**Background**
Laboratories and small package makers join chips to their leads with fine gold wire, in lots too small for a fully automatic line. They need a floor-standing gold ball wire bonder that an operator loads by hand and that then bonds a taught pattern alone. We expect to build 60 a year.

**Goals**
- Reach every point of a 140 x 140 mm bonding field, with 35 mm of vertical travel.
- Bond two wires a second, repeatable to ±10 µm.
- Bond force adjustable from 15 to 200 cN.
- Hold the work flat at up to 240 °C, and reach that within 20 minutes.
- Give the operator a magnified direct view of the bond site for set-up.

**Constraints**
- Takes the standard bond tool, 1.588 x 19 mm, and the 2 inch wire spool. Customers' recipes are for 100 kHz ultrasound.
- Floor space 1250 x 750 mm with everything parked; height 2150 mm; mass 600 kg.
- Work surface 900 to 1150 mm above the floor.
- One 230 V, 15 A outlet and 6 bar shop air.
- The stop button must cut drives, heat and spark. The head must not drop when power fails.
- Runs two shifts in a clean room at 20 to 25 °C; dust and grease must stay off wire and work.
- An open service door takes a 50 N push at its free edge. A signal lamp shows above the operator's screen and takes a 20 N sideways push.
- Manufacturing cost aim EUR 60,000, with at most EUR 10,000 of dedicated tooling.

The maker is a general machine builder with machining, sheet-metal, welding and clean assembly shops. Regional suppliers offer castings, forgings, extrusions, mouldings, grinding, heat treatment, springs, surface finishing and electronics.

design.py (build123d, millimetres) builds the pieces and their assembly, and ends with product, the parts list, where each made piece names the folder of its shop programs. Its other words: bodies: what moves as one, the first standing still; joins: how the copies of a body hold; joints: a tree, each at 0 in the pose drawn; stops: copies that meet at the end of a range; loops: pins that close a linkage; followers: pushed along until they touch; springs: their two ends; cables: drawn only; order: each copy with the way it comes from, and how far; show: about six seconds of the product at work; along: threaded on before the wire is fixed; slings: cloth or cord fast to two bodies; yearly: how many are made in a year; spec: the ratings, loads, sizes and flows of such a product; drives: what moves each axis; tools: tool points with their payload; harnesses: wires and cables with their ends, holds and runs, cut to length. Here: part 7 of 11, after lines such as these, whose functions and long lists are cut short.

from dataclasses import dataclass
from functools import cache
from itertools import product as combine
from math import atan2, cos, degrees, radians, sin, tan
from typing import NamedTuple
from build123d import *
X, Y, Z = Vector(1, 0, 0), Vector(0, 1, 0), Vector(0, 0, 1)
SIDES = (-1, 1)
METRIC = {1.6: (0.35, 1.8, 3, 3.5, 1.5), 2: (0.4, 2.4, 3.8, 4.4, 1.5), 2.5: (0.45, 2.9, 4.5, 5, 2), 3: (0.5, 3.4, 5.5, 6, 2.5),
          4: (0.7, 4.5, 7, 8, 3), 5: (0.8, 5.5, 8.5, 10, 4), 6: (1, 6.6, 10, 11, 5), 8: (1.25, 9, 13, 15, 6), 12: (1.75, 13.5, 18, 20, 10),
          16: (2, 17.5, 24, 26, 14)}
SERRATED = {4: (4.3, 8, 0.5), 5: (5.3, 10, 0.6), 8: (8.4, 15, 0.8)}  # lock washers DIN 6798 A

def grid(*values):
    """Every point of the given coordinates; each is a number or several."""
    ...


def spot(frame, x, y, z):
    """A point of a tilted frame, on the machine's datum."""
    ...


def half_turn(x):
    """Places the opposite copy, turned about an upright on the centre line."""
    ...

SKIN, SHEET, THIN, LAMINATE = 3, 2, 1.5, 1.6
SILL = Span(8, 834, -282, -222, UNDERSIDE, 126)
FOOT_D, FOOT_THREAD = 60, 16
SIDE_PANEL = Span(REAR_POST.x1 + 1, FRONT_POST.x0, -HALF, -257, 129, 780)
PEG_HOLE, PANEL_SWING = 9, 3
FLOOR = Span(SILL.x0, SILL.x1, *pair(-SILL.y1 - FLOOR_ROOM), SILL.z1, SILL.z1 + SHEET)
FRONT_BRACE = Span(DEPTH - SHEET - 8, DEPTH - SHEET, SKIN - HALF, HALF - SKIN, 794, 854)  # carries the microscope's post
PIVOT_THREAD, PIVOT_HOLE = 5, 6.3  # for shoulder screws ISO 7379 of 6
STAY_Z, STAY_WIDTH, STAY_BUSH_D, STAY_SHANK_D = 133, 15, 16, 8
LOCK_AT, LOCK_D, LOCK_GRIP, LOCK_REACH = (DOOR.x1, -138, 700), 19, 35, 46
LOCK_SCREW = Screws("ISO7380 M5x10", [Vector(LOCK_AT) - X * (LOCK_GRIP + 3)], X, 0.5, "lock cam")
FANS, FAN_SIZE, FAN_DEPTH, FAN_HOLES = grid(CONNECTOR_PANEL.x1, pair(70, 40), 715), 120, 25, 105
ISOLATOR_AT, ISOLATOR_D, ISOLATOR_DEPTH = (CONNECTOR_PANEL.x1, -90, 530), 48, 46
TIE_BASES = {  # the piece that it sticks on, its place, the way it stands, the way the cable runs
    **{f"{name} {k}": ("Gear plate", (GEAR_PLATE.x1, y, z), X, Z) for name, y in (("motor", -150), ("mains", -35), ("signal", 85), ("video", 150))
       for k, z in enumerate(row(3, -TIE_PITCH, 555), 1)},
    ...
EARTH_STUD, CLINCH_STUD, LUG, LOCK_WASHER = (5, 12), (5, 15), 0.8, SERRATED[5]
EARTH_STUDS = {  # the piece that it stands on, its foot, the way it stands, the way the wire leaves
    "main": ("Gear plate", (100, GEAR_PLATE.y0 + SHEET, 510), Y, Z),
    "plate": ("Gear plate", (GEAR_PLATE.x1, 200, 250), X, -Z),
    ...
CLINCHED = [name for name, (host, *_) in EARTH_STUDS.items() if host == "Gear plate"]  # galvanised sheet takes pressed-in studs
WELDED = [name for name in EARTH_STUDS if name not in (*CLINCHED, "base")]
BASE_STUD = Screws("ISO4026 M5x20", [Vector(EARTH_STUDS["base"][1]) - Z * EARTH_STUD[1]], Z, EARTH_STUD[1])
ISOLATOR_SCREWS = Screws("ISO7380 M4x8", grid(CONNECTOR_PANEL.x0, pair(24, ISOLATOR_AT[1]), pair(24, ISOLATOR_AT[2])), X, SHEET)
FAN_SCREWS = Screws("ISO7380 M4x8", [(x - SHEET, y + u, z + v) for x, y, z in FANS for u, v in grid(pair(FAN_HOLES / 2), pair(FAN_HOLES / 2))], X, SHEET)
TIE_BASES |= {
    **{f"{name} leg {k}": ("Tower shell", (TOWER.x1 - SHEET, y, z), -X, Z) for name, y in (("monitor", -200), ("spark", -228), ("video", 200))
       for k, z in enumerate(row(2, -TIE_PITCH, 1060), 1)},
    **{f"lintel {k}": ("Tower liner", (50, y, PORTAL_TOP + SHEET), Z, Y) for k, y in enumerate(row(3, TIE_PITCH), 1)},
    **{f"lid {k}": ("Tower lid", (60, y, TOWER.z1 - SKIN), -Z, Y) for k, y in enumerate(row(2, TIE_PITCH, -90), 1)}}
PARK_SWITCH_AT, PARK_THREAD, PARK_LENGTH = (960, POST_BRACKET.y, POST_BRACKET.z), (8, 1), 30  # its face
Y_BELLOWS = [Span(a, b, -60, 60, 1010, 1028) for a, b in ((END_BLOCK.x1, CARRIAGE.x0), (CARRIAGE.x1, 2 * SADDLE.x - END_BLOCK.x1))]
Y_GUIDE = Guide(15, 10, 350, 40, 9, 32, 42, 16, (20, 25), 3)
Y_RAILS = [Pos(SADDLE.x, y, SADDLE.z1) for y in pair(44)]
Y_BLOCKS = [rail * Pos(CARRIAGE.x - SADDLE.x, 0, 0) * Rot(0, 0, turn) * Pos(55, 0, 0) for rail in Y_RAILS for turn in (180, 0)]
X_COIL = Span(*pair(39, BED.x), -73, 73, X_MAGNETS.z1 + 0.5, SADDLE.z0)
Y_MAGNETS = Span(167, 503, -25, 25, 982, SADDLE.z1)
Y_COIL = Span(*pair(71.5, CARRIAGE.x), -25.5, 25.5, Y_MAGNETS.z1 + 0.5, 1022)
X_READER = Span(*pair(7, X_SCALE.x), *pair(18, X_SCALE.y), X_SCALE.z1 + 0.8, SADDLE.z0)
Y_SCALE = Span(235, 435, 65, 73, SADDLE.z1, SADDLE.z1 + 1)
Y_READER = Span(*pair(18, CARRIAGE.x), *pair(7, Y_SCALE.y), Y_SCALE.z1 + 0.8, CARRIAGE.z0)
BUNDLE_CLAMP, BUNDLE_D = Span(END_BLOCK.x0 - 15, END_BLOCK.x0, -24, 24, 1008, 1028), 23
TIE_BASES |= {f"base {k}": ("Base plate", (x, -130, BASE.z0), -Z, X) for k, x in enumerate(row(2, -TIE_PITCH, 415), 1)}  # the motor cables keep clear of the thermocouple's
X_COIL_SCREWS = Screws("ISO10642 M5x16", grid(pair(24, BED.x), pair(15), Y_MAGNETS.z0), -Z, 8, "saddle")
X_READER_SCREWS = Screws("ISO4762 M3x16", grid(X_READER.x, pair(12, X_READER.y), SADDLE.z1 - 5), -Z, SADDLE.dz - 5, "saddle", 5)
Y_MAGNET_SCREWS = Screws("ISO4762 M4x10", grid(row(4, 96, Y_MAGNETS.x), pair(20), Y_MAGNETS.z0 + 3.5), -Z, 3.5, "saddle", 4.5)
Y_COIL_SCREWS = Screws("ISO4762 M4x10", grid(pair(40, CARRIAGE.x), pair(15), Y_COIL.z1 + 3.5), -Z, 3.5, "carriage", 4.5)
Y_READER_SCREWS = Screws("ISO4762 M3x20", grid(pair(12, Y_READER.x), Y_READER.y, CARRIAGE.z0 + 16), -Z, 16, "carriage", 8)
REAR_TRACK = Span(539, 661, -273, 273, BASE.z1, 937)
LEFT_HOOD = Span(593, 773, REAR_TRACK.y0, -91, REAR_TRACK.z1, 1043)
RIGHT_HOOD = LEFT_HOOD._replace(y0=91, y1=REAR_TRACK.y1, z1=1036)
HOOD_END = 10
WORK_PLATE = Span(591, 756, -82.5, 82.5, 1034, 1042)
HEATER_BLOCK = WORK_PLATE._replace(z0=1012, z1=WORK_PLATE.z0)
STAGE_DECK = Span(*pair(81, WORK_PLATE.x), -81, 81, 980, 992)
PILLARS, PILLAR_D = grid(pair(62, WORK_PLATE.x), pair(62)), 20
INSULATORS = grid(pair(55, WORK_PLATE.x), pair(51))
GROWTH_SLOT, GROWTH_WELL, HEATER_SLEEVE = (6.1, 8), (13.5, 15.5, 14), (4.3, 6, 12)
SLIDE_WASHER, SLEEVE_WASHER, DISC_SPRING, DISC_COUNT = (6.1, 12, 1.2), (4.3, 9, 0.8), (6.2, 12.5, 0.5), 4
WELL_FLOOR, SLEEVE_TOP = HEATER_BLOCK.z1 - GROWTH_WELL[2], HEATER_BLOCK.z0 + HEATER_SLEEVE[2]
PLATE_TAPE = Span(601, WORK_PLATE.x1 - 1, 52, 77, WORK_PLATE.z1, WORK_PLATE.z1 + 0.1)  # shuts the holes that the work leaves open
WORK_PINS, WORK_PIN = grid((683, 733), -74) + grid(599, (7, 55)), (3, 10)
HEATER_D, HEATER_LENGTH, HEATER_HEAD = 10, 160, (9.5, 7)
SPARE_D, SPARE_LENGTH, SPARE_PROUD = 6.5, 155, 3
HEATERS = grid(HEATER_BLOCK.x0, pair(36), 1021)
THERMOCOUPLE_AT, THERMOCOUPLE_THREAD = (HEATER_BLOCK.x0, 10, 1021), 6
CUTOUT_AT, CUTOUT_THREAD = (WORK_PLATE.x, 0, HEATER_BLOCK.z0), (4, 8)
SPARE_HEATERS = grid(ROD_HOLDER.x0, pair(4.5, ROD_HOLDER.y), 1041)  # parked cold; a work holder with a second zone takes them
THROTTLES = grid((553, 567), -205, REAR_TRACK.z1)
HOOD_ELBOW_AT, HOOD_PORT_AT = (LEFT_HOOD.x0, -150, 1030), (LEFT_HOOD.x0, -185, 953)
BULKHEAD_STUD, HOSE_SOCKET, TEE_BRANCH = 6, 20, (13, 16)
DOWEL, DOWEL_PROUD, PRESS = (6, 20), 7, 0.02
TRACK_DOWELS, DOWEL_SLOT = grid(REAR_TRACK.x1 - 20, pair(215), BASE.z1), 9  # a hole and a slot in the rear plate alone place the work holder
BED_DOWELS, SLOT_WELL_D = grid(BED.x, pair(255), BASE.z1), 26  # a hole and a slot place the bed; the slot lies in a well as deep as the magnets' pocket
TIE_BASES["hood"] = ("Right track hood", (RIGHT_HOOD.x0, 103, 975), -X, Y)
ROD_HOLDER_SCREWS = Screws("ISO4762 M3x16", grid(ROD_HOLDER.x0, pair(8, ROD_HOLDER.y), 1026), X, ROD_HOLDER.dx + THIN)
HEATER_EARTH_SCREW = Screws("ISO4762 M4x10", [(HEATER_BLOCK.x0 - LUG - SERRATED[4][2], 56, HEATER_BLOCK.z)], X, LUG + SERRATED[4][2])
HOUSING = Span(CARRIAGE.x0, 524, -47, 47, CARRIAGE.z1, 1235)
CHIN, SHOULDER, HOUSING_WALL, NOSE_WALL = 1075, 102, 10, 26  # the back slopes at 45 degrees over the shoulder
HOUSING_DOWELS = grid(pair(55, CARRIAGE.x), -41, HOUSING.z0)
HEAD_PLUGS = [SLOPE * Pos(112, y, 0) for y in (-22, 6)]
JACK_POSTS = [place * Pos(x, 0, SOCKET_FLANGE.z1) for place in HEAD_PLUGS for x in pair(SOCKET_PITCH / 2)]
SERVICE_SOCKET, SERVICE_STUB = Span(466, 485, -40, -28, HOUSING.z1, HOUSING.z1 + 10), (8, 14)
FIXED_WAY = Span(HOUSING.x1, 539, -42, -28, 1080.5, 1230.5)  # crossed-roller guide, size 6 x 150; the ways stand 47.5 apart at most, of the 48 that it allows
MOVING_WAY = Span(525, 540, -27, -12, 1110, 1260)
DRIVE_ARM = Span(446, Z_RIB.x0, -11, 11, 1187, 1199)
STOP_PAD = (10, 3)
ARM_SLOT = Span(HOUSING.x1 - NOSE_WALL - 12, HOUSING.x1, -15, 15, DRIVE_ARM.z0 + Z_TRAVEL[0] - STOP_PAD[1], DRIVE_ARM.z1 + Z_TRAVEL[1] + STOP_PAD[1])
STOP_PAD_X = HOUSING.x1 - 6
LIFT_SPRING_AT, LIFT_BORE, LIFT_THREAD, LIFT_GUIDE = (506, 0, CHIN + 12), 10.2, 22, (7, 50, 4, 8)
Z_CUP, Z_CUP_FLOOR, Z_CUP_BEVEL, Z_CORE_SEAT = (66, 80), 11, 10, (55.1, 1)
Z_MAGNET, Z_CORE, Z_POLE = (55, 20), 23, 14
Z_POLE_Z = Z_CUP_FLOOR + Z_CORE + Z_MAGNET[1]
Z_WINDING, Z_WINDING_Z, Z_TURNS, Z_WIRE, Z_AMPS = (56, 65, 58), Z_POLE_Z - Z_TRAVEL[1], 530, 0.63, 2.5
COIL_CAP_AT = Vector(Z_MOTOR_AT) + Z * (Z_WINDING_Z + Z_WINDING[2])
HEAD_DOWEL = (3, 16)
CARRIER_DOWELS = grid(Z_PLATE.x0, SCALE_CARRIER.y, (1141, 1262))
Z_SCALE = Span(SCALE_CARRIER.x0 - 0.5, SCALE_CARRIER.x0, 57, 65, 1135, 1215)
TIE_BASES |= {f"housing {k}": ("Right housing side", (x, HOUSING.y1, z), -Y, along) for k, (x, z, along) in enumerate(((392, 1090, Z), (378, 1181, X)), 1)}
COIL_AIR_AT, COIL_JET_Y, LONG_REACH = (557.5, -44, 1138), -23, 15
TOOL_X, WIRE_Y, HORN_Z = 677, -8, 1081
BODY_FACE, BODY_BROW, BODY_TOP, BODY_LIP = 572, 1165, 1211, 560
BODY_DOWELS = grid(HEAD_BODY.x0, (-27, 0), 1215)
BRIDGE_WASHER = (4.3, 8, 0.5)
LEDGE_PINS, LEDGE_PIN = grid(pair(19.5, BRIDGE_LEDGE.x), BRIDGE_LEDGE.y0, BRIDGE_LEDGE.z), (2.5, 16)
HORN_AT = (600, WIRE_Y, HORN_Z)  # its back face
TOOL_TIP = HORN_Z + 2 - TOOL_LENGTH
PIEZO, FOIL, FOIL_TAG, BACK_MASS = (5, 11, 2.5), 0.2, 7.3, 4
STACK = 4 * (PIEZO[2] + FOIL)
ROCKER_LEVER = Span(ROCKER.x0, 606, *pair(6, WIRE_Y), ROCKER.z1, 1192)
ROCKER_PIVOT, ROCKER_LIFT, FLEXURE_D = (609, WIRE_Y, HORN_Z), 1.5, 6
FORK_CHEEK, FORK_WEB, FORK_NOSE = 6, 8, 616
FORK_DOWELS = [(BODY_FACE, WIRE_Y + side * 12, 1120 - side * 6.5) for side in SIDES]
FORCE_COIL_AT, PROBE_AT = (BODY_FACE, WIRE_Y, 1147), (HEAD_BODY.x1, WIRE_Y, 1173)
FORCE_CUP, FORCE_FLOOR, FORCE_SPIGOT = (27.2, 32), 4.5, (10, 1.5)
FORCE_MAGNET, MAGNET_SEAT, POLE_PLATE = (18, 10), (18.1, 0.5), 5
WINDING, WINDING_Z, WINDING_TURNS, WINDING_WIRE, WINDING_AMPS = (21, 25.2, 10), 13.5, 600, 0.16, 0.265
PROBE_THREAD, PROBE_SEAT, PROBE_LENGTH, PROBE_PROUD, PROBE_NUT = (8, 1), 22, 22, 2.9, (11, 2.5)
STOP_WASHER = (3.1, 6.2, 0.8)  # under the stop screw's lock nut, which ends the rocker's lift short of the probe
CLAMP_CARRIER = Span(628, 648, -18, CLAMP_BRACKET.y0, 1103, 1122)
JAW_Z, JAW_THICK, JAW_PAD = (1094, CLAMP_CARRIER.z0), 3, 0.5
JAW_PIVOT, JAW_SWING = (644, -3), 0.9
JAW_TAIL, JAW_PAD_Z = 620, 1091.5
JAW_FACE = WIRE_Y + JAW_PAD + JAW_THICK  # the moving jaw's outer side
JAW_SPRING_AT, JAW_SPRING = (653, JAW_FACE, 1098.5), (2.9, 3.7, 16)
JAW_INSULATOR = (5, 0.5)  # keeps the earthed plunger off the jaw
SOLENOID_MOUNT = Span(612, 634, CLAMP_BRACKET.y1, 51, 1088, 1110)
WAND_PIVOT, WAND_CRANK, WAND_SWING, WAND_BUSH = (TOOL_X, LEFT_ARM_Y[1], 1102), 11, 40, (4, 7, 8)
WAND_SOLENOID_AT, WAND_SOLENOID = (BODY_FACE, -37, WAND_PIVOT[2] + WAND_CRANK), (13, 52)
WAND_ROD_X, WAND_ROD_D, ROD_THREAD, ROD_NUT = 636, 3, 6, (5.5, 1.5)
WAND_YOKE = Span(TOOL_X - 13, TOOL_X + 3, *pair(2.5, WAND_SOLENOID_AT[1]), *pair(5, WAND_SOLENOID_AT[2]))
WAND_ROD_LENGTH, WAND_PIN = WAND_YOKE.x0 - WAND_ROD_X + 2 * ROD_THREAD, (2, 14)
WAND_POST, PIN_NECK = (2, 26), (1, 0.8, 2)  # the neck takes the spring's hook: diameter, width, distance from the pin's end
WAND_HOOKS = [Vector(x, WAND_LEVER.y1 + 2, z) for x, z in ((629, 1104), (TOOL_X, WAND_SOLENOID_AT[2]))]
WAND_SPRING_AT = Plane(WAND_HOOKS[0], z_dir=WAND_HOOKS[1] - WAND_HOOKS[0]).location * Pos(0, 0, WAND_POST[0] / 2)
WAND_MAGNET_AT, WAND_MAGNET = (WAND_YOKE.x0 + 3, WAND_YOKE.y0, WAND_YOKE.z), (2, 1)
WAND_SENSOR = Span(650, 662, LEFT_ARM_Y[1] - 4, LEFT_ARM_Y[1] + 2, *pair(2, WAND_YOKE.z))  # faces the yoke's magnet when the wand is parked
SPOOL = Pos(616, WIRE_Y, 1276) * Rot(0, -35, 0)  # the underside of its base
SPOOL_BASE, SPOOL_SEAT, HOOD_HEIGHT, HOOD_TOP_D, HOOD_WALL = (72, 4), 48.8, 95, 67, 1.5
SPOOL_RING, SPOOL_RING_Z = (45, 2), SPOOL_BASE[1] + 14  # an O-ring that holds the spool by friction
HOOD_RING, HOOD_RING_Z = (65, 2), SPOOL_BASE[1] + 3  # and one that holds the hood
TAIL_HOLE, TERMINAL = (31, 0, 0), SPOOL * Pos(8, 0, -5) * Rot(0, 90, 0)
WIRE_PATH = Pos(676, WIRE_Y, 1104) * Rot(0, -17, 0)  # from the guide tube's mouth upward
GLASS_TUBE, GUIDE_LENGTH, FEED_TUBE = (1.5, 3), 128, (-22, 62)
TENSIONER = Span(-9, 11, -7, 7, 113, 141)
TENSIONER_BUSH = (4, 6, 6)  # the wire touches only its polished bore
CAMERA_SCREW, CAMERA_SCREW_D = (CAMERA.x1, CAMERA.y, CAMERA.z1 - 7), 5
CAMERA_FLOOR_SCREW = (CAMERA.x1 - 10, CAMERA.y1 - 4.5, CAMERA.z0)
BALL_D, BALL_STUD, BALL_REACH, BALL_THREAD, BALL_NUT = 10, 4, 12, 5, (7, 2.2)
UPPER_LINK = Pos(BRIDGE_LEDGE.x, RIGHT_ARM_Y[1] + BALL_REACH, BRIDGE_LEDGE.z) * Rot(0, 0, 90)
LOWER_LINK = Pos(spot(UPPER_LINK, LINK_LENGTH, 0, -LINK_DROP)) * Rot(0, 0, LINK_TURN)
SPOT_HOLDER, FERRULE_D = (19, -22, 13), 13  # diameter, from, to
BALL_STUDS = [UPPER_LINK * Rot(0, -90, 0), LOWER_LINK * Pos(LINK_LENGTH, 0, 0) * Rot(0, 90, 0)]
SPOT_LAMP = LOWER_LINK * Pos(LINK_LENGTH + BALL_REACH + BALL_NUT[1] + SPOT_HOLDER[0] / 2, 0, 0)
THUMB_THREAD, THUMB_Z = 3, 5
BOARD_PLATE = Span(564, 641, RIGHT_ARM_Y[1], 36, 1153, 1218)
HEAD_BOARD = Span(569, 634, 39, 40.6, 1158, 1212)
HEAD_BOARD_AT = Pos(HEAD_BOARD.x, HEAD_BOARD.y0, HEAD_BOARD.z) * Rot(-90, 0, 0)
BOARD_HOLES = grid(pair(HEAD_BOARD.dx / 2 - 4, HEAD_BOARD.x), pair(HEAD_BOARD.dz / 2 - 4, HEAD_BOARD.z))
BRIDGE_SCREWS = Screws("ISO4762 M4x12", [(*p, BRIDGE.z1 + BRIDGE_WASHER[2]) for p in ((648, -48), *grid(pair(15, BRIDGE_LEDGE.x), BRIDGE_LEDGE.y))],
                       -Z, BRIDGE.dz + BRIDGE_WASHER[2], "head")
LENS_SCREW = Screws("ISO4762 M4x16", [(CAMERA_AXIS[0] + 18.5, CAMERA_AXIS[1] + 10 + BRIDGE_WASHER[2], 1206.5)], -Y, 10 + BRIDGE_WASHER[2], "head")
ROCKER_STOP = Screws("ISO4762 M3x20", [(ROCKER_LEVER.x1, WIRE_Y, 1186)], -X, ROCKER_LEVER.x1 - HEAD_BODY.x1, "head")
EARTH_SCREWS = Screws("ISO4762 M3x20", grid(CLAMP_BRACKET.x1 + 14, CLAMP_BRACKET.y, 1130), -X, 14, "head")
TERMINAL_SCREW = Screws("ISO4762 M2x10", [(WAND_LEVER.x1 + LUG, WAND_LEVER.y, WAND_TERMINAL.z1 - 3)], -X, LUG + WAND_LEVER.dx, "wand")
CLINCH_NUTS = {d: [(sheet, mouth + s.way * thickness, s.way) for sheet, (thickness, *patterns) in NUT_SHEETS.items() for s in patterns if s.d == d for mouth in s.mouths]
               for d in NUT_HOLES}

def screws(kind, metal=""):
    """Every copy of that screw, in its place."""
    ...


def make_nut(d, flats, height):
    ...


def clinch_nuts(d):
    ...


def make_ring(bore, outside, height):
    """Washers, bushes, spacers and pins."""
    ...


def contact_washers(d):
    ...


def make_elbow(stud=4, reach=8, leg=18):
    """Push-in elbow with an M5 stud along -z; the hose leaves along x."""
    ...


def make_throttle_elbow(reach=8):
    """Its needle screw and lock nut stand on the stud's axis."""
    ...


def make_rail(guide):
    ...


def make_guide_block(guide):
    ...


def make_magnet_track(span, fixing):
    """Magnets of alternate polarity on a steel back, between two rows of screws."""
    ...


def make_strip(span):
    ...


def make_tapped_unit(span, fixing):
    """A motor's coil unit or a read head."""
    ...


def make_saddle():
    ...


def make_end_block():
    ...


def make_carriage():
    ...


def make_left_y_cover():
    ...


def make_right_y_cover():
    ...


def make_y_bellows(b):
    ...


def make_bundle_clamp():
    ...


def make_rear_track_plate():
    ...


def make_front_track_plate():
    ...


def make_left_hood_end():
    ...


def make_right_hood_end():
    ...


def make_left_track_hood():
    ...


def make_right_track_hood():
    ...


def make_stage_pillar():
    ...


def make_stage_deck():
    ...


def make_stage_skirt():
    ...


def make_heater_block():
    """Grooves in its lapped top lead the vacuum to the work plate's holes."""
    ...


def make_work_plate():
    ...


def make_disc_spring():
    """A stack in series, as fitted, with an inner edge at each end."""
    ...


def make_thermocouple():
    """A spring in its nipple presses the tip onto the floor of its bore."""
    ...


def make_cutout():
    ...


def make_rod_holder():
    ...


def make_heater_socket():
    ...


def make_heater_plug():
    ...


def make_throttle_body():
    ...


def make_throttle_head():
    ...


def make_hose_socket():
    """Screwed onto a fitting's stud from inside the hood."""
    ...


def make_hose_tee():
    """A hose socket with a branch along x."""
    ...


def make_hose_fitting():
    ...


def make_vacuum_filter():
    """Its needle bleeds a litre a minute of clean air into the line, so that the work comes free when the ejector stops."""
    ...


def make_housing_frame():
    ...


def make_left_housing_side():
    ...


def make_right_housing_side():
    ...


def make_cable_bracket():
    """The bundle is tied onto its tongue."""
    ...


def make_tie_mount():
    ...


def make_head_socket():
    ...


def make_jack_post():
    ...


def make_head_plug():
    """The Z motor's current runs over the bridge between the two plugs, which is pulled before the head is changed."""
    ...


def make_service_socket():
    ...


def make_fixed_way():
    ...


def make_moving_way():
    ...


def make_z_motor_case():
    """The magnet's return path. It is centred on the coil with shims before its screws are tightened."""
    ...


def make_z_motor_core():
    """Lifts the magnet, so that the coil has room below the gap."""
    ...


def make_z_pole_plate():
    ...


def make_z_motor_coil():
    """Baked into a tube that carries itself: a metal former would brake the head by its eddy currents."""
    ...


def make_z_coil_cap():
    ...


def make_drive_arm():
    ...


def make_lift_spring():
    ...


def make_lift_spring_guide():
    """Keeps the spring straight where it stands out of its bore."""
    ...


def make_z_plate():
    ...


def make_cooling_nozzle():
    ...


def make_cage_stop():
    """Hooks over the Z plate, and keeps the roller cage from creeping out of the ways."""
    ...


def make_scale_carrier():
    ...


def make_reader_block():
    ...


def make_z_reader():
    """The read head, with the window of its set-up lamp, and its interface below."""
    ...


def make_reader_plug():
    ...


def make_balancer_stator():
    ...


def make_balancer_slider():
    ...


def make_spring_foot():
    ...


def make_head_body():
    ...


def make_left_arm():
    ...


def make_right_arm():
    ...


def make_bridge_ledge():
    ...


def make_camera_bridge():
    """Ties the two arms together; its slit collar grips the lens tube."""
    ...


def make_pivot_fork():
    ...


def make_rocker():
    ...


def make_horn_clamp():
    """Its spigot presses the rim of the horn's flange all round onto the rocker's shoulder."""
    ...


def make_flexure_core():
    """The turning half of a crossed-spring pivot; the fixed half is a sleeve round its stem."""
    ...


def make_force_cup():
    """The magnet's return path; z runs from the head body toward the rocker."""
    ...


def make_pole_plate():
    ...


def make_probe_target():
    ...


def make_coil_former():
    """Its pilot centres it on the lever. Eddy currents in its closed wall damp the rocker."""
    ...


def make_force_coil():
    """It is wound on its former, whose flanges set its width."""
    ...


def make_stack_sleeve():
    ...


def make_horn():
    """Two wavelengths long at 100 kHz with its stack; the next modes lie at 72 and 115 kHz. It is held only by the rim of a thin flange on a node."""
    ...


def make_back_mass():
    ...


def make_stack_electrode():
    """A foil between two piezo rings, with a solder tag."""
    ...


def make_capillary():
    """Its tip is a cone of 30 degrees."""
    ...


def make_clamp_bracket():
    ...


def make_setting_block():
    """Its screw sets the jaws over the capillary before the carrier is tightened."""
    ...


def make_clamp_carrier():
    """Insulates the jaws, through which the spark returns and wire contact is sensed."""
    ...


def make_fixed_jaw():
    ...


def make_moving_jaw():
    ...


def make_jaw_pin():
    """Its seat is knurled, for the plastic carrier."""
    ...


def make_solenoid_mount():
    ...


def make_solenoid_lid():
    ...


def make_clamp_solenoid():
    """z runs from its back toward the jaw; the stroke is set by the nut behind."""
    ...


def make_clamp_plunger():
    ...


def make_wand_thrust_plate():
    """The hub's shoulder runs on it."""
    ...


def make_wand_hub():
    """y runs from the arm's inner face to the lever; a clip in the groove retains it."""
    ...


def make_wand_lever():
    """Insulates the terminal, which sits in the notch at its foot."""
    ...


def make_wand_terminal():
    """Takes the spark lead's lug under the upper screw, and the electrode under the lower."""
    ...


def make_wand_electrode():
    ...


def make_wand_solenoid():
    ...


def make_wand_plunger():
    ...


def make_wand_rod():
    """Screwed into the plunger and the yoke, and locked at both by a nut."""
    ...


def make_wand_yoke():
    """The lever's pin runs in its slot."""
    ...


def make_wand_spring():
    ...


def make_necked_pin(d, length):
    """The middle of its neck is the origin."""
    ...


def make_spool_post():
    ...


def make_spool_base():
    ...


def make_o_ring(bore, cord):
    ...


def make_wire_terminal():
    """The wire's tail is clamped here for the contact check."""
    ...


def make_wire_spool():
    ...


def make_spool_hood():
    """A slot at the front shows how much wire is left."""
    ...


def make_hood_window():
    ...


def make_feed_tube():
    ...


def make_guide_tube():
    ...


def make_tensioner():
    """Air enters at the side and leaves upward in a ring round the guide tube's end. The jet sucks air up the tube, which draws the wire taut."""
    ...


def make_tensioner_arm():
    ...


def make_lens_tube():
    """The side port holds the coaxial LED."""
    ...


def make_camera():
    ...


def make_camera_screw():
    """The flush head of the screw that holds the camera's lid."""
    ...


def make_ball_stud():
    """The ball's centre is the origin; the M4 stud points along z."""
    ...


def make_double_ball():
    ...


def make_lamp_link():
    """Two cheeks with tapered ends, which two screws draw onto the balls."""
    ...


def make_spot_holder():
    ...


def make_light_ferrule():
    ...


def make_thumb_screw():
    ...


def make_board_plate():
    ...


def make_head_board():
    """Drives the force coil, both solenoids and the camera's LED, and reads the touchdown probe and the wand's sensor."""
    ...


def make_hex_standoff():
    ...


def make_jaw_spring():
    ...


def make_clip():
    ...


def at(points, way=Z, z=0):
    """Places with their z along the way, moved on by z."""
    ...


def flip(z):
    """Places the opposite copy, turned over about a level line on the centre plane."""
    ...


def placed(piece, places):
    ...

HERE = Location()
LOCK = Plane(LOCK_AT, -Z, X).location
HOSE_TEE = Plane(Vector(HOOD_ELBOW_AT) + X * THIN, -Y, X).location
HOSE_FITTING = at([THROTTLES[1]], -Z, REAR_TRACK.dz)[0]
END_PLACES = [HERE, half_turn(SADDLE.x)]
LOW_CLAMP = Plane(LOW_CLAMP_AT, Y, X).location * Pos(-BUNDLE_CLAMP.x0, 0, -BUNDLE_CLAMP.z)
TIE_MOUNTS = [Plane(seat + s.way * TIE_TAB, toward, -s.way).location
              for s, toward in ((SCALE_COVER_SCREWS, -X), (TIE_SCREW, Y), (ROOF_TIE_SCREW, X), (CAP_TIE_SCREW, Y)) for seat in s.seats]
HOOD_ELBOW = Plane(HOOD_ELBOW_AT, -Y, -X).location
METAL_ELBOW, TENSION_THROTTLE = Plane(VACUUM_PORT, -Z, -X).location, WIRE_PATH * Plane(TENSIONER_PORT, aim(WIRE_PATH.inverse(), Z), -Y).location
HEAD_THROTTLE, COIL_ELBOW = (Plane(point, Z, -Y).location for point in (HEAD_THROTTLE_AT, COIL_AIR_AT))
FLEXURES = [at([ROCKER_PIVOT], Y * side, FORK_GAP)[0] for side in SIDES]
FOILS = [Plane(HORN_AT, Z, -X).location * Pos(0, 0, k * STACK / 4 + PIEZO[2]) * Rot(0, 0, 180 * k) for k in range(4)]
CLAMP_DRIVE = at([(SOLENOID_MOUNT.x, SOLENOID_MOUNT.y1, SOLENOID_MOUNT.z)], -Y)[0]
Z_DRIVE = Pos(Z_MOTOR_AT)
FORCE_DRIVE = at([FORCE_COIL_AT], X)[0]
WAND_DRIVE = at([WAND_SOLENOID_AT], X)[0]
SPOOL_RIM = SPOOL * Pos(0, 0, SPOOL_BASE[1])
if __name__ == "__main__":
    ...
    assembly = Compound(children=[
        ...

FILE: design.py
        make_tapped_unit(X_COIL, X_COIL_SCREWS),  # X coil
        make_tapped_unit(X_READER, X_READER_SCREWS),  # X reader
        make_saddle(),  # Saddle
        *placed(make_end_block(), END_PLACES),  # End block
        *placed(make_rail(Y_GUIDE), Y_RAILS),  # Y rail
        make_magnet_track(Y_MAGNETS, Y_MAGNET_SCREWS),  # Y magnets
        make_strip(Y_SCALE),  # Y scale
        make_left_y_cover(),  # Left Y cover
        make_right_y_cover(),  # Right Y cover
        make_y_bellows(Y_BELLOWS[0]),  # Rear bellows
        make_y_bellows(Y_BELLOWS[1]),  # Front bellows
        *placed(make_bundle_clamp(), [place * half for place in (HERE, LOW_CLAMP) for half in (HERE, half_turn(BUNDLE_CLAMP.x0))]),  # Bundle clamp
        *placed(make_guide_block(Y_GUIDE), Y_BLOCKS),  # Y block
        make_tapped_unit(Y_COIL, Y_COIL_SCREWS),  # Y coil
        make_tapped_unit(Y_READER, Y_READER_SCREWS),  # Y reader
        make_carriage(),  # Carriage
        # Work holder
        make_rear_track_plate(),  # Rear track plate
        make_front_track_plate(),  # Front track plate
        *placed(make_left_hood_end(), [HERE, Pos(0, LEFT_HOOD.dy - HOOD_END, 0)]),  # Left hood end
        *placed(make_right_hood_end(), [HERE, Pos(0, RIGHT_HOOD.dy - HOOD_END, 0)]),  # Right hood end
        make_left_track_hood(),  # Left track hood
        make_right_track_hood(),  # Right track hood
        *placed(make_stage_pillar(), at(PILLARS, z=REAR_TRACK.z1)),  # Stage pillar
        make_stage_deck(),  # Stage deck
        make_stage_skirt(),  # Stage skirt
        *placed(make_ring(4.5, 14, HEATER_BLOCK.z0 - STAGE_DECK.z1), at(INSULATORS, z=STAGE_DECK.z1)),  # Insulator
        make_heater_block(),  # Heater block
        make_work_plate(),  # Work plate
        make_strip(PLATE_TAPE),  # Plate tape
        *placed(make_ring(0, *WORK_PIN), at(WORK_PINS, z=WORK_PLATE.z0 + 1)),  # Work pin
        *placed(make_ring(0, HEATER_D, HEATER_LENGTH), at(HEATERS, X)),  # Cartridge heater
        *placed(make_ring(0, *HEATER_HEAD), at(HEATERS, -X)),  # Cartridge head
        *placed(make_ring(0, SPARE_D, SPARE_LENGTH), at(SPARE_HEATERS, X, -SPARE_PROUD)),  # Thin cartridge heater
        at([THERMOCOUPLE_AT], -X)[0] * make_thermocouple(),  # Thermocouple
        at([CUTOUT_AT], -Z)[0] * make_cutout(),  # Heat cutout
        make_rod_holder(),  # Rod holder
        *placed(make_nut(3, 5.5, 2.4), at(ROD_HOLDER_SCREWS.seats, X, ROD_HOLDER_SCREWS.grip)),  # Nut M3
        make_heater_socket(),  # Heater socket
        make_heater_plug(),  # Heater plug
        *placed(make_throttle_body(), at(THROTTLES)),  # Throttle body
        *placed(make_throttle_head(), at(THROTTLES)),  # Throttle head
        Pos(THROTTLES[0]) * Pos(0, 0, 35) * make_ring(0, 8, 15),  # Blanking plug
        HOOD_ELBOW * make_elbow(BULKHEAD_STUD),  # Hood elbow
        at([HOOD_PORT_AT], -X)[0] * make_vacuum_filter(),  # Vacuum filter
        at([HOOD_PORT_AT], X, THIN)[0] * make_hose_socket(),  # Hose socket
        HOSE_TEE * make_hose_tee(),  # Hose tee
        HOSE_FITTING * make_hose_fitting(),  # Hose fitting
        *placed(make_ring(*HEATER_SLEEVE), at(INSULATORS, z=HEATER_BLOCK.z0)),  # Heater sleeve
        *placed(make_ring(*SLIDE_WASHER), at(INSULATORS, z=WELL_FLOOR)),  # Slide washer
        *placed(make_disc_spring(), at(INSULATORS, z=WELL_FLOOR + SLIDE_WASHER[2])),  # Disc spring
        *placed(make_ring(*SLEEVE_WASHER), at(INSULATORS, z=SLEEVE_TOP)),  # Sleeve washer
        *placed(make_ring(0, *DOWEL), at(TRACK_DOWELS + BED_DOWELS, z=DOWEL_PROUD - DOWEL[1])),  # Dowel
        METAL_ELBOW * make_elbow(),  # Metal elbow
        # Head housing and Z axis
        make_housing_frame(),  # Housing frame
        *placed(make_ring(0, *DOWEL), at(HOUSING_DOWELS, z=DOWEL_PROUD - DOWEL[1])),  # Dowel
        make_left_housing_side(),  # Left housing side
        make_right_housing_side(),  # Right housing side
        make_cable_bracket(),  # Cable bracket
        *placed(make_head_socket(), HEAD_PLUGS),  # Head socket
        *placed(make_jack_post(), JACK_POSTS),  # Jack post
        *placed(make_head_plug(), HEAD_PLUGS),  # Head plug
        make_service_socket(),  # Service socket
        at([(SERVICE_SOCKET.x, SERVICE_SOCKET.y, HOUSING.z1)], -Z, HOUSING_WALL)[0] * make_nut(SERVICE_STUB[0], 10, 2),  # Panel nut M8
        *placed(make_ring(0, *STOP_PAD), at(grid(STOP_PAD_X, 0, (ARM_SLOT.z0, ARM_SLOT.z1 - STOP_PAD[1])))),  # Stop pad
        *placed(make_fixed_way(), [HERE, flip(FIXED_WAY.z)]),  # Fixed way
        Z_DRIVE * make_z_motor_case(),  # Z motor case
        Z_DRIVE * Pos(0, 0, Z_CUP_FLOOR) * make_z_motor_core(),  # Z motor core
        Z_DRIVE * Pos(0, 0, Z_CUP_FLOOR + Z_CORE) * make_ring(0, *Z_MAGNET),  # Z magnet
        Z_DRIVE * Pos(0, 0, Z_POLE_Z) * make_z_pole_plate(),  # Z pole plate
        make_reader_block(),  # Reader block
        *placed(make_tie_mount(), TIE_MOUNTS),  # Tie mount
        make_z_reader(),  # Z reader
        make_reader_plug(),  # Reader plug
        make_balancer_stator(),  # Balancer stator
        *placed(make_moving_way(), [HERE, flip(MOVING_WAY.z)]),  # Moving way
        Z_DRIVE * Pos(0, 0, Z_WINDING_Z) * make_z_motor_coil(),  # Z motor coil
        Pos(COIL_CAP_AT) * make_z_coil_cap(),  # Z coil cap
        make_drive_arm(),  # Drive arm
        Pos(LIFT_SPRING_AT) * make_lift_spring(),  # Lift spring
        Pos(*LIFT_SPRING_AT[:2], DRIVE_ARM.z0) * make_lift_spring_guide(),  # Lift spring guide
        make_z_plate(),  # Z plate
        make_cooling_nozzle(),  # Cooling nozzle
        make_cage_stop(),  # Cage stop
        HEAD_THROTTLE * make_throttle_elbow(),  # Head throttle
        *placed(make_ring(0, *HEAD_DOWEL), at(CARRIER_DOWELS, X, -6) + at(BODY_DOWELS + FORK_DOWELS, -X, -6)),  # Head dowel
        make_scale_carrier(),  # Scale carrier
        make_strip(Z_SCALE),  # Z scale
        make_balancer_slider(),  # Balancer slider
        make_spring_foot(),  # Spring foot
        # Bond head
        make_head_body(),  # Head body
        COIL_ELBOW * make_elbow(reach=LONG_REACH),  # Long elbow
        make_left_arm(),  # Left arm
        make_right_arm(),  # Right arm
        make_bridge_ledge(),  # Bridge ledge
        *placed(make_ring(0, *LEDGE_PIN), at(LEDGE_PINS, Y, 1)),  # Ledge pin
        make_camera_bridge(),  # Camera bridge
        *placed(make_ring(*BRIDGE_WASHER), [place for s in (BRIDGE_SCREWS, LENS_SCREW) for place in at(s.seats, s.way)]),  # Bridge washer
        make_pivot_fork(),  # Pivot fork
        *placed(make_ring(4, FLEXURE_D, FORK_CHEEK), FLEXURES),  # Flexure sleeve
        FORCE_DRIVE * make_force_cup(),  # Force cup
        FORCE_DRIVE * Pos(0, 0, FORCE_FLOOR) * make_ring(0, *FORCE_MAGNET),  # Force magnet
        FORCE_DRIVE * Pos(0, 0, FORCE_FLOOR + FORCE_MAGNET[1]) * make_pole_plate(),  # Pole plate
        at([PROBE_AT], X, PROBE_PROUD - PROBE_LENGTH)[0] * make_ring(0, PROBE_THREAD[0], PROBE_LENGTH),  # Touchdown probe
        *placed(make_nut(PROBE_THREAD[0], *PROBE_NUT), at([PROBE_AT], X) + at([(FRONT_BRACE.x0, *PARK_SWITCH_AT[1:])], -X)),  # Probe nut
        at(ROCKER_STOP.mouths, X)[0] * make_ring(*STOP_WASHER),  # Stop washer
        at(ROCKER_STOP.mouths, X, STOP_WASHER[2])[0] * make_nut(3, 5.5, 2.4),  # Nut M3
        make_clamp_bracket(),  # Clamp bracket
        make_setting_block(),  # Setting block
        at(EARTH_SCREWS.seats, -X)[0] * make_ring(3.2, 6, EARTH_SCREWS.grip),  # Earth post
        make_clamp_carrier(),  # Clamp carrier
        make_fixed_jaw(),  # Fixed jaw
        *placed(make_ring(0, 4, JAW_PAD), [at([(TOOL_X, WIRE_Y + side * JAW_PAD, JAW_PAD_Z)], Y * -side)[0] for side in SIDES]),  # Jaw pad
        Pos(*JAW_PIVOT, CLAMP_CARRIER.z0) * make_jaw_pin(),  # Jaw pin
        at([JAW_SPRING_AT], Y)[0] * make_jaw_spring(),  # Jaw spring
        at([JAW_SPRING_AT], -Y, 2 * (JAW_THICK + JAW_PAD))[0] * make_nut(2, 4, 1.6),  # Nut M2
        make_solenoid_mount(),  # Solenoid mount
        make_solenoid_lid(),  # Solenoid lid
        CLAMP_DRIVE * make_clamp_solenoid(),  # Clamp solenoid
        at([WAND_PIVOT], -Y)[0] * make_ring(*WAND_BUSH),  # Wand bush
        make_wand_thrust_plate(),  # Wand thrust plate
        WAND_DRIVE * make_wand_solenoid(),  # Wand solenoid
        make_spool_post(),  # Spool post
        SPOOL * make_spool_base(),  # Spool base
        SPOOL * Pos(0, 0, SPOOL_RING_Z) * make_o_ring(*SPOOL_RING),  # Spool ring
        SPOOL * Pos(0, 0, HOOD_RING_Z) * make_o_ring(*HOOD_RING),  # Hood ring
        TERMINAL * make_wire_terminal(),  # Wire terminal
        SPOOL * Pos(0, 0, SPOOL_BASE[1] + 6) * make_wire_spool(),  # Wire spool
        SPOOL * Pos(0, 0, FEED_TUBE[0]) * make_feed_tube(),  # Feed tube
        WIRE_PATH * make_guide_tube(),  # Guide tube
        WIRE_PATH * make_tensioner(),  # Tensioner
        TENSION_THROTTLE * make_throttle_elbow(),  # Tension throttle
        WIRE_PATH * Pos(0, 0, TENSIONER.z1 - TENSIONER_BUSH[2]) * make_ring(*TENSIONER_BUSH),  # Tensioner bush
        make_tensioner_arm(),  # Tensioner arm
        make_lens_tube(),  # Lens tube
        make_camera(),  # Camera
        *placed(make_camera_screw(), at([CAMERA_SCREW], X) + at([CAMERA_FLOOR_SCREW], -Z, THIN)),  # Camera screw
        *placed(make_ball_stud(), BALL_STUDS),  # Ball stud
        BALL_STUDS[1] * Pos(0, 0, BALL_REACH) * make_nut(BALL_STUD, *BALL_NUT),  # Ball nut
        LOWER_LINK * make_double_ball(),  # Double ball
        *placed(make_lamp_link(), [UPPER_LINK, LOWER_LINK]),  # Lamp link
        SPOT_LAMP * make_spot_holder(),  # Spot holder
        SPOT_LAMP * make_light_ferrule(),  # Light ferrule
        SPOT_LAMP * Pos(FERRULE_D / 2 - 0.02, 0, THUMB_Z) * Rot(0, 90, 0) * make_thumb_screw(),  # Thumb screw
        make_board_plate(),  # Board plate
        *placed(make_ring(3.2, 6, HEAD_BOARD.y0 - BOARD_PLATE.y1), at([(x, BOARD_PLATE.y1, z) for x, z in BOARD_HOLES], Y)),  # Board spacer
        HEAD_BOARD_AT * make_head_board(),  # Head board
        *placed(make_hex_standoff(), at([(x, HEAD_BOARD.y1, z) for x, z in BOARD_HOLES[1:3]], Y)),  # Hex standoff
        SPOOL_RIM * make_spool_hood(),  # Spool hood
        SPOOL_RIM * make_hood_window(),  # Hood window
        make_rocker(),  # Rocker
        *placed(make_flexure_core(), FLEXURES),  # Flexure core

        FORCE_DRIVE * make_coil_former(),  # Coil former
        FORCE_DRIVE * Pos(0, 0, WINDING_Z) * make_force_coil(),  # Force coil
        make_horn(),  # Horn
        make_horn_clamp(),  # Horn clamp
        at([(ROCKER_LEVER.x0, *PROBE_AT[1:])], -X)[0] * make_probe_target(),  # Probe target
        *placed(make_ring(*PIEZO), [at([HORN_AT], -X, k * STACK / 4)[0] for k in range(4)]),  # Piezo ring
        *placed(make_stack_electrode(), FOILS),  # Stack electrode
        at([HORN_AT], -X)[0] * make_stack_sleeve(),  # Stack sleeve
        at([HORN_AT], -X, STACK)[0] * make_back_mass(),  # Back mass
        Pos(TOOL_X, WIRE_Y, TOOL_TIP) * make_capillary(),  # Capillary
        make_moving_jaw(),  # Moving jaw
        at([(SOLENOID_MOUNT.x, JAW_FACE, SOLENOID_MOUNT.z)], Y)[0] * make_ring(0, *JAW_INSULATOR),  # Jaw insulator
        CLAMP_DRIVE * make_clamp_plunger(),  # Clamp plunger
        WAND_DRIVE * make_wand_plunger(),  # Wand plunger
        WAND_DRIVE * Pos(0, 0, WAND_ROD_X - BODY_FACE - ROD_THREAD) * make_wand_rod(),  # Wand rod
        *placed(make_nut(WAND_ROD_D, *ROD_NUT), at(grid((WAND_ROD_X, WAND_YOKE.x0 - ROD_NUT[1]), *WAND_SOLENOID_AT[1:]), X)),  # Rod nut
        make_wand_yoke(),  # Wand yoke
        make_wand_hub(),  # Wand hub
        at([WAND_PIVOT], -Y, 8.08)[0] * make_clip(),  # Wand clip
        make_wand_lever(),  # Wand lever
        at(WAND_HOOKS, -Y)[1] * make_necked_pin(*WAND_PIN),  # Wand pin
        at(WAND_HOOKS, -Y)[0] * make_necked_pin(*WAND_POST),  # Wand spring post
        WAND_SPRING_AT * make_wand_spring(),  # Wand spring
        at([WAND_MAGNET_AT], -Y)[0] * make_ring(0, *WAND_MAGNET),  # Wand magnet
        make_strip(WAND_SENSOR),  # Wand sensor
        make_wand_terminal(),  # Wand terminal
        at(TERMINAL_SCREW.mouths, -X)[0] * make_nut(2, 4, 1.6),  # Nut M2
        make_wand_electrode(),  # Wand electrode
        # Nuts in sheet, washers and screws
        *clinch_nuts(4),  # Clinch nut M4
        *clinch_nuts(5),  # Clinch nut M5
        *contact_washers(4),  # Contact washer M4
        *placed(make_ring(*SERRATED[4]), at(HEATER_EARTH_SCREW.mouths + HEATER_EARTH_SCREW.seats, X)),  # Contact washer M4
        *contact_washers(5),  # Contact washer M5
        *contact_washers(8),  # Contact washer M8
        *screws("ISO10642 M3x8"),  # Countersunk screw M3x8
        *screws("ISO10642 M3x12"),  # Countersunk screw M3x12
        *screws("ISO10642 M3x16"),  # Countersunk screw M3x16
        *screws("ISO10642 M4x10"),  # Countersunk screw M4x10
        *screws("ISO10642 M5x16"),  # Countersunk screw M5x16
        *screws("ISO4026 M3x4"),  # Set screw M3x4
        *screws("ISO4026 M4x5"),  # Set screw M4x5
        *screws("ISO4026 M5x20"),  # Set screw M5x20
        *screws("ISO4026 M6x10"),  # Set screw M6x10
        *screws("ISO4026 M12x12"),  # Set screw M12x12
        *screws("ISO4762 M1.6x4"),  # Cap screw M1.6x4
        *screws("ISO4762 M1.6x5"),  # Cap screw M1.6x5
        *screws("ISO4762 M1.6x8"),  # Cap screw M1.6x8
        *screws("ISO4762 M2x4"),  # Cap screw M2x4
        *screws("ISO4762 M2x5"),  # Cap screw M2x5
        *screws("ISO4762 M2x10"),  # Cap screw M2x10
        *screws("ISO4762 M2x16"),  # Cap screw M2x16
        *screws("ISO4762 M2x20"),  # Cap screw M2x20
        *screws("ISO4762 M2x25"),  # Cap screw M2x25
        *screws("ISO4762 M2.5x8"),  # Cap screw M2.5x8
        *screws("ISO4762 M3x8"),  # Cap screw M3x8
        *screws("ISO4762 M3x10"),  # Cap screw M3x10
        *screws("ISO4762 M3x10", "titanium"),  # Cap screw M3x10 titanium
        *screws("ISO4762 M3x12"),  # Cap screw M3x12
        *screws("ISO4762 M3x16"),  # Cap screw M3x16
        *screws("ISO4762 M3x20"),  # Cap screw M3x20
        *screws("ISO4762 M3x30"),  # Cap screw M3x30
        *screws("ISO4762 M4x10"),  # Cap screw M4x10
        *screws("ISO4762 M4x12"),  # Cap screw M4x12
        *screws("ISO4762 M4x16"),  # Cap screw M4x16
        *screws("ISO4762 M4x20"),  # Cap screw M4x20
        *screws("ISO4762 M4x30"),  # Cap screw M4x30
        *screws("ISO4762 M4x40"),  # Cap screw M4x40
        *screws("ISO4762 M5x10"),  # Cap screw M5x10
        *screws("ISO4762 M5x12"),  # Cap screw M5x12
        *screws("ISO4762 M5x20"),  # Cap screw M5x20
        *screws("ISO4762 M5x40"),  # Cap screw M5x40
        *screws("ISO4762 M6x16"),  # Cap screw M6x16
        *screws("ISO4762 M6x20"),  # Cap screw M6x20
        *screws("ISO4762 M8x20"),  # Cap screw M8x20
        *screws("ISO4762 M8x30"),  # Cap screw M8x30
        *screws("ISO4762 M12x70"),  # Cap screw M12x70
        *screws("ISO7380 M3x6"),  # Button screw M3x6
        *screws("ISO7380 M3x8"),  # Button screw M3x8
        *screws("ISO7380 M4x8"),  # Button screw M4x8
        *screws("ISO7380 M5x10"),  # Button screw M5x10
    ])


# ---------------------------------------------------------------- The product
STEEL, DC01, GALVANISED = "mild steel S235", "steel DC01", "galvanised steel DX51D"
STAINLESS, FREE_STAINLESS = "stainless steel 304", "stainless steel 303"
ALUMINIUM, SHEET_ALUMINIUM, GLASS = "aluminium 6061-T6", "aluminium 5052-H32", "borosilicate glass 3.3"
WHITE, RED, IVORY, STAND_GREY, TRACK_GREY = "#d6dadd paint", "#a01c2e paint", "#dddab8 paint", "#a4a6a8 paint", "#858384 paint"
BLACK, PLUM, HEAD_GREY = "#2b2b2f anodised", "#4a3540 anodised", "#80838e anodised"
BLACK_PLASTIC, DARK_PLASTIC, GREY_PLASTIC, BLUE_PLASTIC = "black plastic", "#38383c plastic", "light grey plastic", "#2860c0 plastic"
ZINC, RUBBER = "zinc steel", "black rubber"
SPARK_NAME, LAMP_NAME = "spark generator 230 V 40 W, 2 kV 30 mA, with non-stick detection", "signal lamp 37, three tiers, 24 V 3 W"
SCOPE_NAME, LAMP_ARM_NAME = "stereo zoom microscope 6:1 with braked focus slide", "ball-joint arm 2x44, M4"
X_MOTOR_NAME, Y_MOTOR_NAME = "linear motor 48 V, 210 N, peak 450 N", "linear motor 48 V, 120 N, peak 240 N"
HEATER_NAME, CAMERA_NAME = "cartridge heater 10x160 with ceramic head, 230 V 300 W", "camera 44x44, C-mount, 12 V 2 W"
WAND_MOTOR_NAME, Z_ENCODER_NAME = "push solenoid 13x52, 24 V 14 W at 50% duty, 1.1 N at 7 mm", "encoder read head 0.1 um with interface, 5 V"


def made(material, finish, **more):
    return {"material": material, "finish": finish, **more}


def bought(name, finish, grams, **more):
    return {"bought": name, "finish": finish, "grams": grams, **more}


def thread(is_male, d, pitch, start, end):
    return {"male": is_male, "d": d, "pitch": pitch, "from": list(start), "to": list(end)}


def male(d, pitch, start, end):
    return thread(True, d, pitch, (0, 0, start), (0, 0, end))


def female(d, pitch, start, end):
    return thread(False, d, pitch, (0, 0, start), (0, 0, end))


def tapped(s, place=HERE, count=None):
    """The tapped holes for the first screws of a pattern."""
    own = lambda seat, depth: spot(place.inverse(), *(seat + s.way * depth))
    return [thread(False, s.d, METRIC[s.d][0], own(seat, s.grip), own(seat, s.length + 1)) for seat in s.seats[:count]]


def each(name, count):
    return [f"{name}-{k + 1}" for k in range(count)]


def one(*names):
    """Copies by name; a name without a number is the first copy."""
    return [name if name[0] == "@" or name.rpartition("-")[2].isdigit() else f"{name}-1" for name in names]


def earthing(name):
    """The stud, lock washer and nut of that earth point."""
    stud = dict(zip((*CLINCHED, *WELDED, "base"), each("Clinch stud", len(CLINCHED)) + each("Earth stud", len(WELDED)) + BASE_STUD.copies))[name]
    return [stud, *[f"Earth {piece}-{list(EARTH_STUDS).index(name) + 1}" for piece in ("lock washer", "nut")]]


def tie_base(name):
    return f"Tie base-{list(TIE_BASES).index(name) + 1}"


def nuts_in(sheet):
    """Its self-clinching nuts, each with the way it stands."""
    return {f"Clinch nut M{d}-{k}": tuple(way) for d, nuts in CLINCH_NUTS.items() for k, (host, _, way) in enumerate(nuts, 1) if host == sheet}


def joined(how, first, *others):
    return [[*one(other, first), how] for other in others]


def put(way, travel, *names):
    return {"put": one(*names), "from": list(way), "travel": travel}


def start(*names):
    return {"put": one(*names)}


def drive(s):
    return put(-s.way, s.length + s.sunk + 2, *s.copies)


def lead(moves, *names):
    return {"put": one(*names), "path": [list(move) for move in moves]}


def drive_washered(s):
    return [put(-s.way, s.length, *s.washers), drive(s)]


def drive_inside(s, travel, inward=100):
    """Screws by the two sides of a housing, brought across before they go in."""
    return [lead([-s.way * travel, Y * -side * inward], *[copy for copy, seat in zip(copies, s.seats) if seat.Y * side > 0])
            for copies in (s.washers, s.copies) if copies for side in SIDES]


def hook_on(panel, side):
    """A side panel goes over its pegs askew, and is swung in."""
    return {**lead([X * 6, Y * side * 50], panel), "turn": {"at": [SIDE_PANEL.x0, -side * SIDE_PANEL.y1, 0], "axis": list(Z), "angle": side * PANEL_SWING}}


def drive_rail(s, guide, places, name, shift):
    """The blocks are pushed aside for the screws that lie under them."""
    under = [copy for copy, seat in zip(s.copies, s.seats) if min((seat - place.position).length for place in places) < guide.block_length / 2 + 5]
    return [put(Z, 30, *[copy for copy in s.copies if copy not in under]), {**put(Z, 30, *under), "aside": {copy: list(shift) for copy in each(name, len(places))}}]


def air(bar, inlet, outlet, bore):
    return {"of": "air", "bar": bar, "in": list(inlet), "out": list(outlet), "bore": bore}


def weld_studs(*names):
    return [put(EARTH_STUDS[name][2], 15, earthing(name)[0]) for name in names]


def tighten_earths(*names, via=()):
    return [lead([EARTH_STUDS[name][2] * 15, *via], copy) for name in names for copy in earthing(name)[1:]]


def stick_tie_bases(host):
    return [put(way, 10, tie_base(name)) for name, (on, _, way, _) in TIE_BASES.items() if on == host]


def group(name, *steps):
    return {"group": name, "steps": list(steps)}


def with_nuts(sheet):
    """The sheet, and its nuts pressed in."""
    nuts = nuts_in(sheet)
    return [start(sheet), *[put(way, 10, *[copy for copy in nuts if nuts[copy] == way]) for way in dict.fromkeys(nuts.values())]]


PIECES = {
    # Cabinet
    "Sill": made(STEEL, WHITE),
    "Top rail": made(STEEL, WHITE),
    "Rear post": made(STEEL, WHITE),
    "Front post": made(STEEL, WHITE),
    "Low cross tube": made(STEEL, WHITE),
    "Top cross tube": made(STEEL, WHITE),
    "Lacing bar": made(STEEL, WHITE),
    "Foot boss": made(STEEL, WHITE, threads=[female(FOOT_THREAD, 2, 0, SILL.dz)]),
    "Base boss": made(STEEL, WHITE),
    "Side wall": made(STEEL, WHITE),
    "Front wall": made(DC01, WHITE),
    "Front brace": made(STEEL, WHITE),
    "Console floor": made(STEEL, WHITE),
    "Low door bracket": made(STEEL, WHITE),
    "Top door bracket": made(STEEL, WHITE),
    "Lock keeper": made(STEEL, WHITE),
    "Foot pad": bought("anti-vibration levelling foot M16x100, rubber pad 60", RUBBER, 70, material="rubber NBR"),  # 0.9 of sag under 1.3 kN: 17 Hz
    "Foot stem": bought("anti-vibration levelling foot M16x100, rubber pad 60", ZINC, 165, material=STEEL, threads=[male(FOOT_THREAD, 2, 40, 124)]),
    "Foot nut": {"bought": "ISO4032 M16"},
    "Cabinet floor": made(GALVANISED, ZINC),
    "Side panel": made(DC01, WHITE),
    "Back panel": made(DC01, WHITE),
    "Connector panel": made(DC01, WHITE),
    "Door washer": {"bought": "NYLON M6"},
    "Shoulder screw": bought("shoulder screw ISO 7379 6x4 M5", "blackened steel", 4, threads=[male(5, 0.8, 0, -6)]),
    "Base plate": made(STEEL, "#232326 paint"),
    "Slot tray": made(GALVANISED, ZINC),
    "Front door": made(DC01, RED),
    "Stay boss": made(STEEL, RED),
    "Stay spacer": bought("self-clinching spacer nut M5x5 with knurled shank", ZINC, 5, threads=[female(PIVOT_THREAD, 0.8, -SHEET, STAY_Z - FLOOR.z1)]),
    "Door stay": made(STAINLESS, "stainless steel"),
    "Lock body": bought("quarter-turn cam lock M19", "chrome", 40, threads=[male(LOCK_D, 1, 0, -LOCK_GRIP)]),
    "Lock nut": bought("panel nut M19x1", ZINC, 5, threads=[female(LOCK_D, 1, 0, 4)]),
    "Lock barrel": bought("quarter-turn cam lock M19", "chrome", 18, threads=tapped(LOCK_SCREW, LOCK)),
    "Lock cam": bought("lock cam 46", ZINC, 20),
    # Electrics and air
    "Gear plate": made(GALVANISED, ZINC),
    "Gear plate shim": {"bought": "ISO7089 M5"},
    "Rack bridge": made(GALVANISED, ZINC),
    "Strain bar": made(GALVANISED, ZINC),
    "DIN rail": bought("top-hat rail 35x7.5x400", ZINC, 130),
    "Short DIN rail": bought("top-hat rail 35x7.5x230", ZINC, 75),
    "Window trim": bought("oval cable grommet 164x40", RUBBER, 5, material="rubber"),
    "Duct": bought("slotted wiring duct 25x80x400", "grey plastic", 130, material="PVC"),
    "Duct cover": bought("wiring duct cover 25x400", "grey plastic", 36, material="PVC"),
    "Riser duct": bought("slotted wiring duct 25x80x200", "grey plastic", 60, material="PVC"),
    "Riser cover": bought("wiring duct cover 25x200", "grey plastic", 18, material="PVC"),
    "End stop": bought("end bracket for top-hat rail, with rail clip", GREY_PLASTIC, 8),
    "Board standoff": {"bought": "STANDOFF M3x10"},
    "Distribution board": made("FR4", "#2f7a3c plastic"),
    "Tie base": bought("self-adhesive cable tie mount 20x20", "white plastic", 0.8, material="ABS"),
    "Clinch stud": {"bought": "STUD M5x15"},
    "Earth stud": bought("weld stud ISO 13918 M5x12", "copper", 2, material=STEEL, threads=[male(5, 0.8, 0.5, EARTH_STUD[1])]),
    "Earth lock washer": bought("serrated lock washer DIN 6798 A5.3", ZINC, 0.25),
    "Earth nut": {"bought": "ISO4032 M5"},
    "Breakers": bought("circuit breakers 230 V, 4 poles D10 C8 C4 C2, with rail clip", GREY_PLASTIC, 480),
    "Contactor": bought("contactor 230 V 12 A, coil 24 V, with rail clip", GREY_PLASTIC, 480),
    "Safety relay": bought("safety relay 24 V, two channels, with rail clip", "yellow plastic", 190),
    "Heat controller": bought("temperature controller 24 V, type K, with rail clip", DARK_PLASTIC, 200),
    "Heat relay": bought("solid-state relay 230 V 10 A, with rail clip", DARK_PLASTIC, 220),
    "Terminal strip": bought("terminal blocks 44 x 2.5 mm2 with bridges, with rail clip", GREY_PLASTIC, 480),
    "Drive supply": bought("power supply 230 V to 48 V 20 A, with rail clip", "aluminium", 2400),
    "Logic supply": bought("power supply 230 V to 24 V 10 A, with rail clip", "aluminium", 1000),
    "Mains filter": bought("mains filter 230 V 10 A, with rail clip", "aluminium", 450),
    "Servo drive": bought("servo amplifier 48 V 6 A", DARK_PLASTIC, 750),
    "Transformer": bought("isolating transformer 230 V 2500 VA", "dark grey paint", 27000),
    "Computer": bought("industrial computer 230 V 300 W with motion and vision cards", "light grey paint", 11000),
    "Ultrasonic generator": bought("ultrasonic generator 100 kHz 5 W, 230 V", "aluminium", 2200),
    "Light source": bought("cold light source 230 V 150 W", "dark grey paint", 3800),
    "Valve block": bought("valve block, four 3/2 valves 24 V 1 W, with regulators 0.1 to 6 bar and vacuum ejector", "aluminium", 430),
    "Fan": bought("fan 120x25 24 V 3 W", BLACK_PLASTIC, 160, threads=tapped(FAN_SCREWS, Pos(FANS[0]), 4)),
    "Isolator": bought("main switch 230 V 16 A, two poles", "red plastic", 130, threads=tapped(ISOLATOR_SCREWS, Pos(ISOLATOR_AT))),
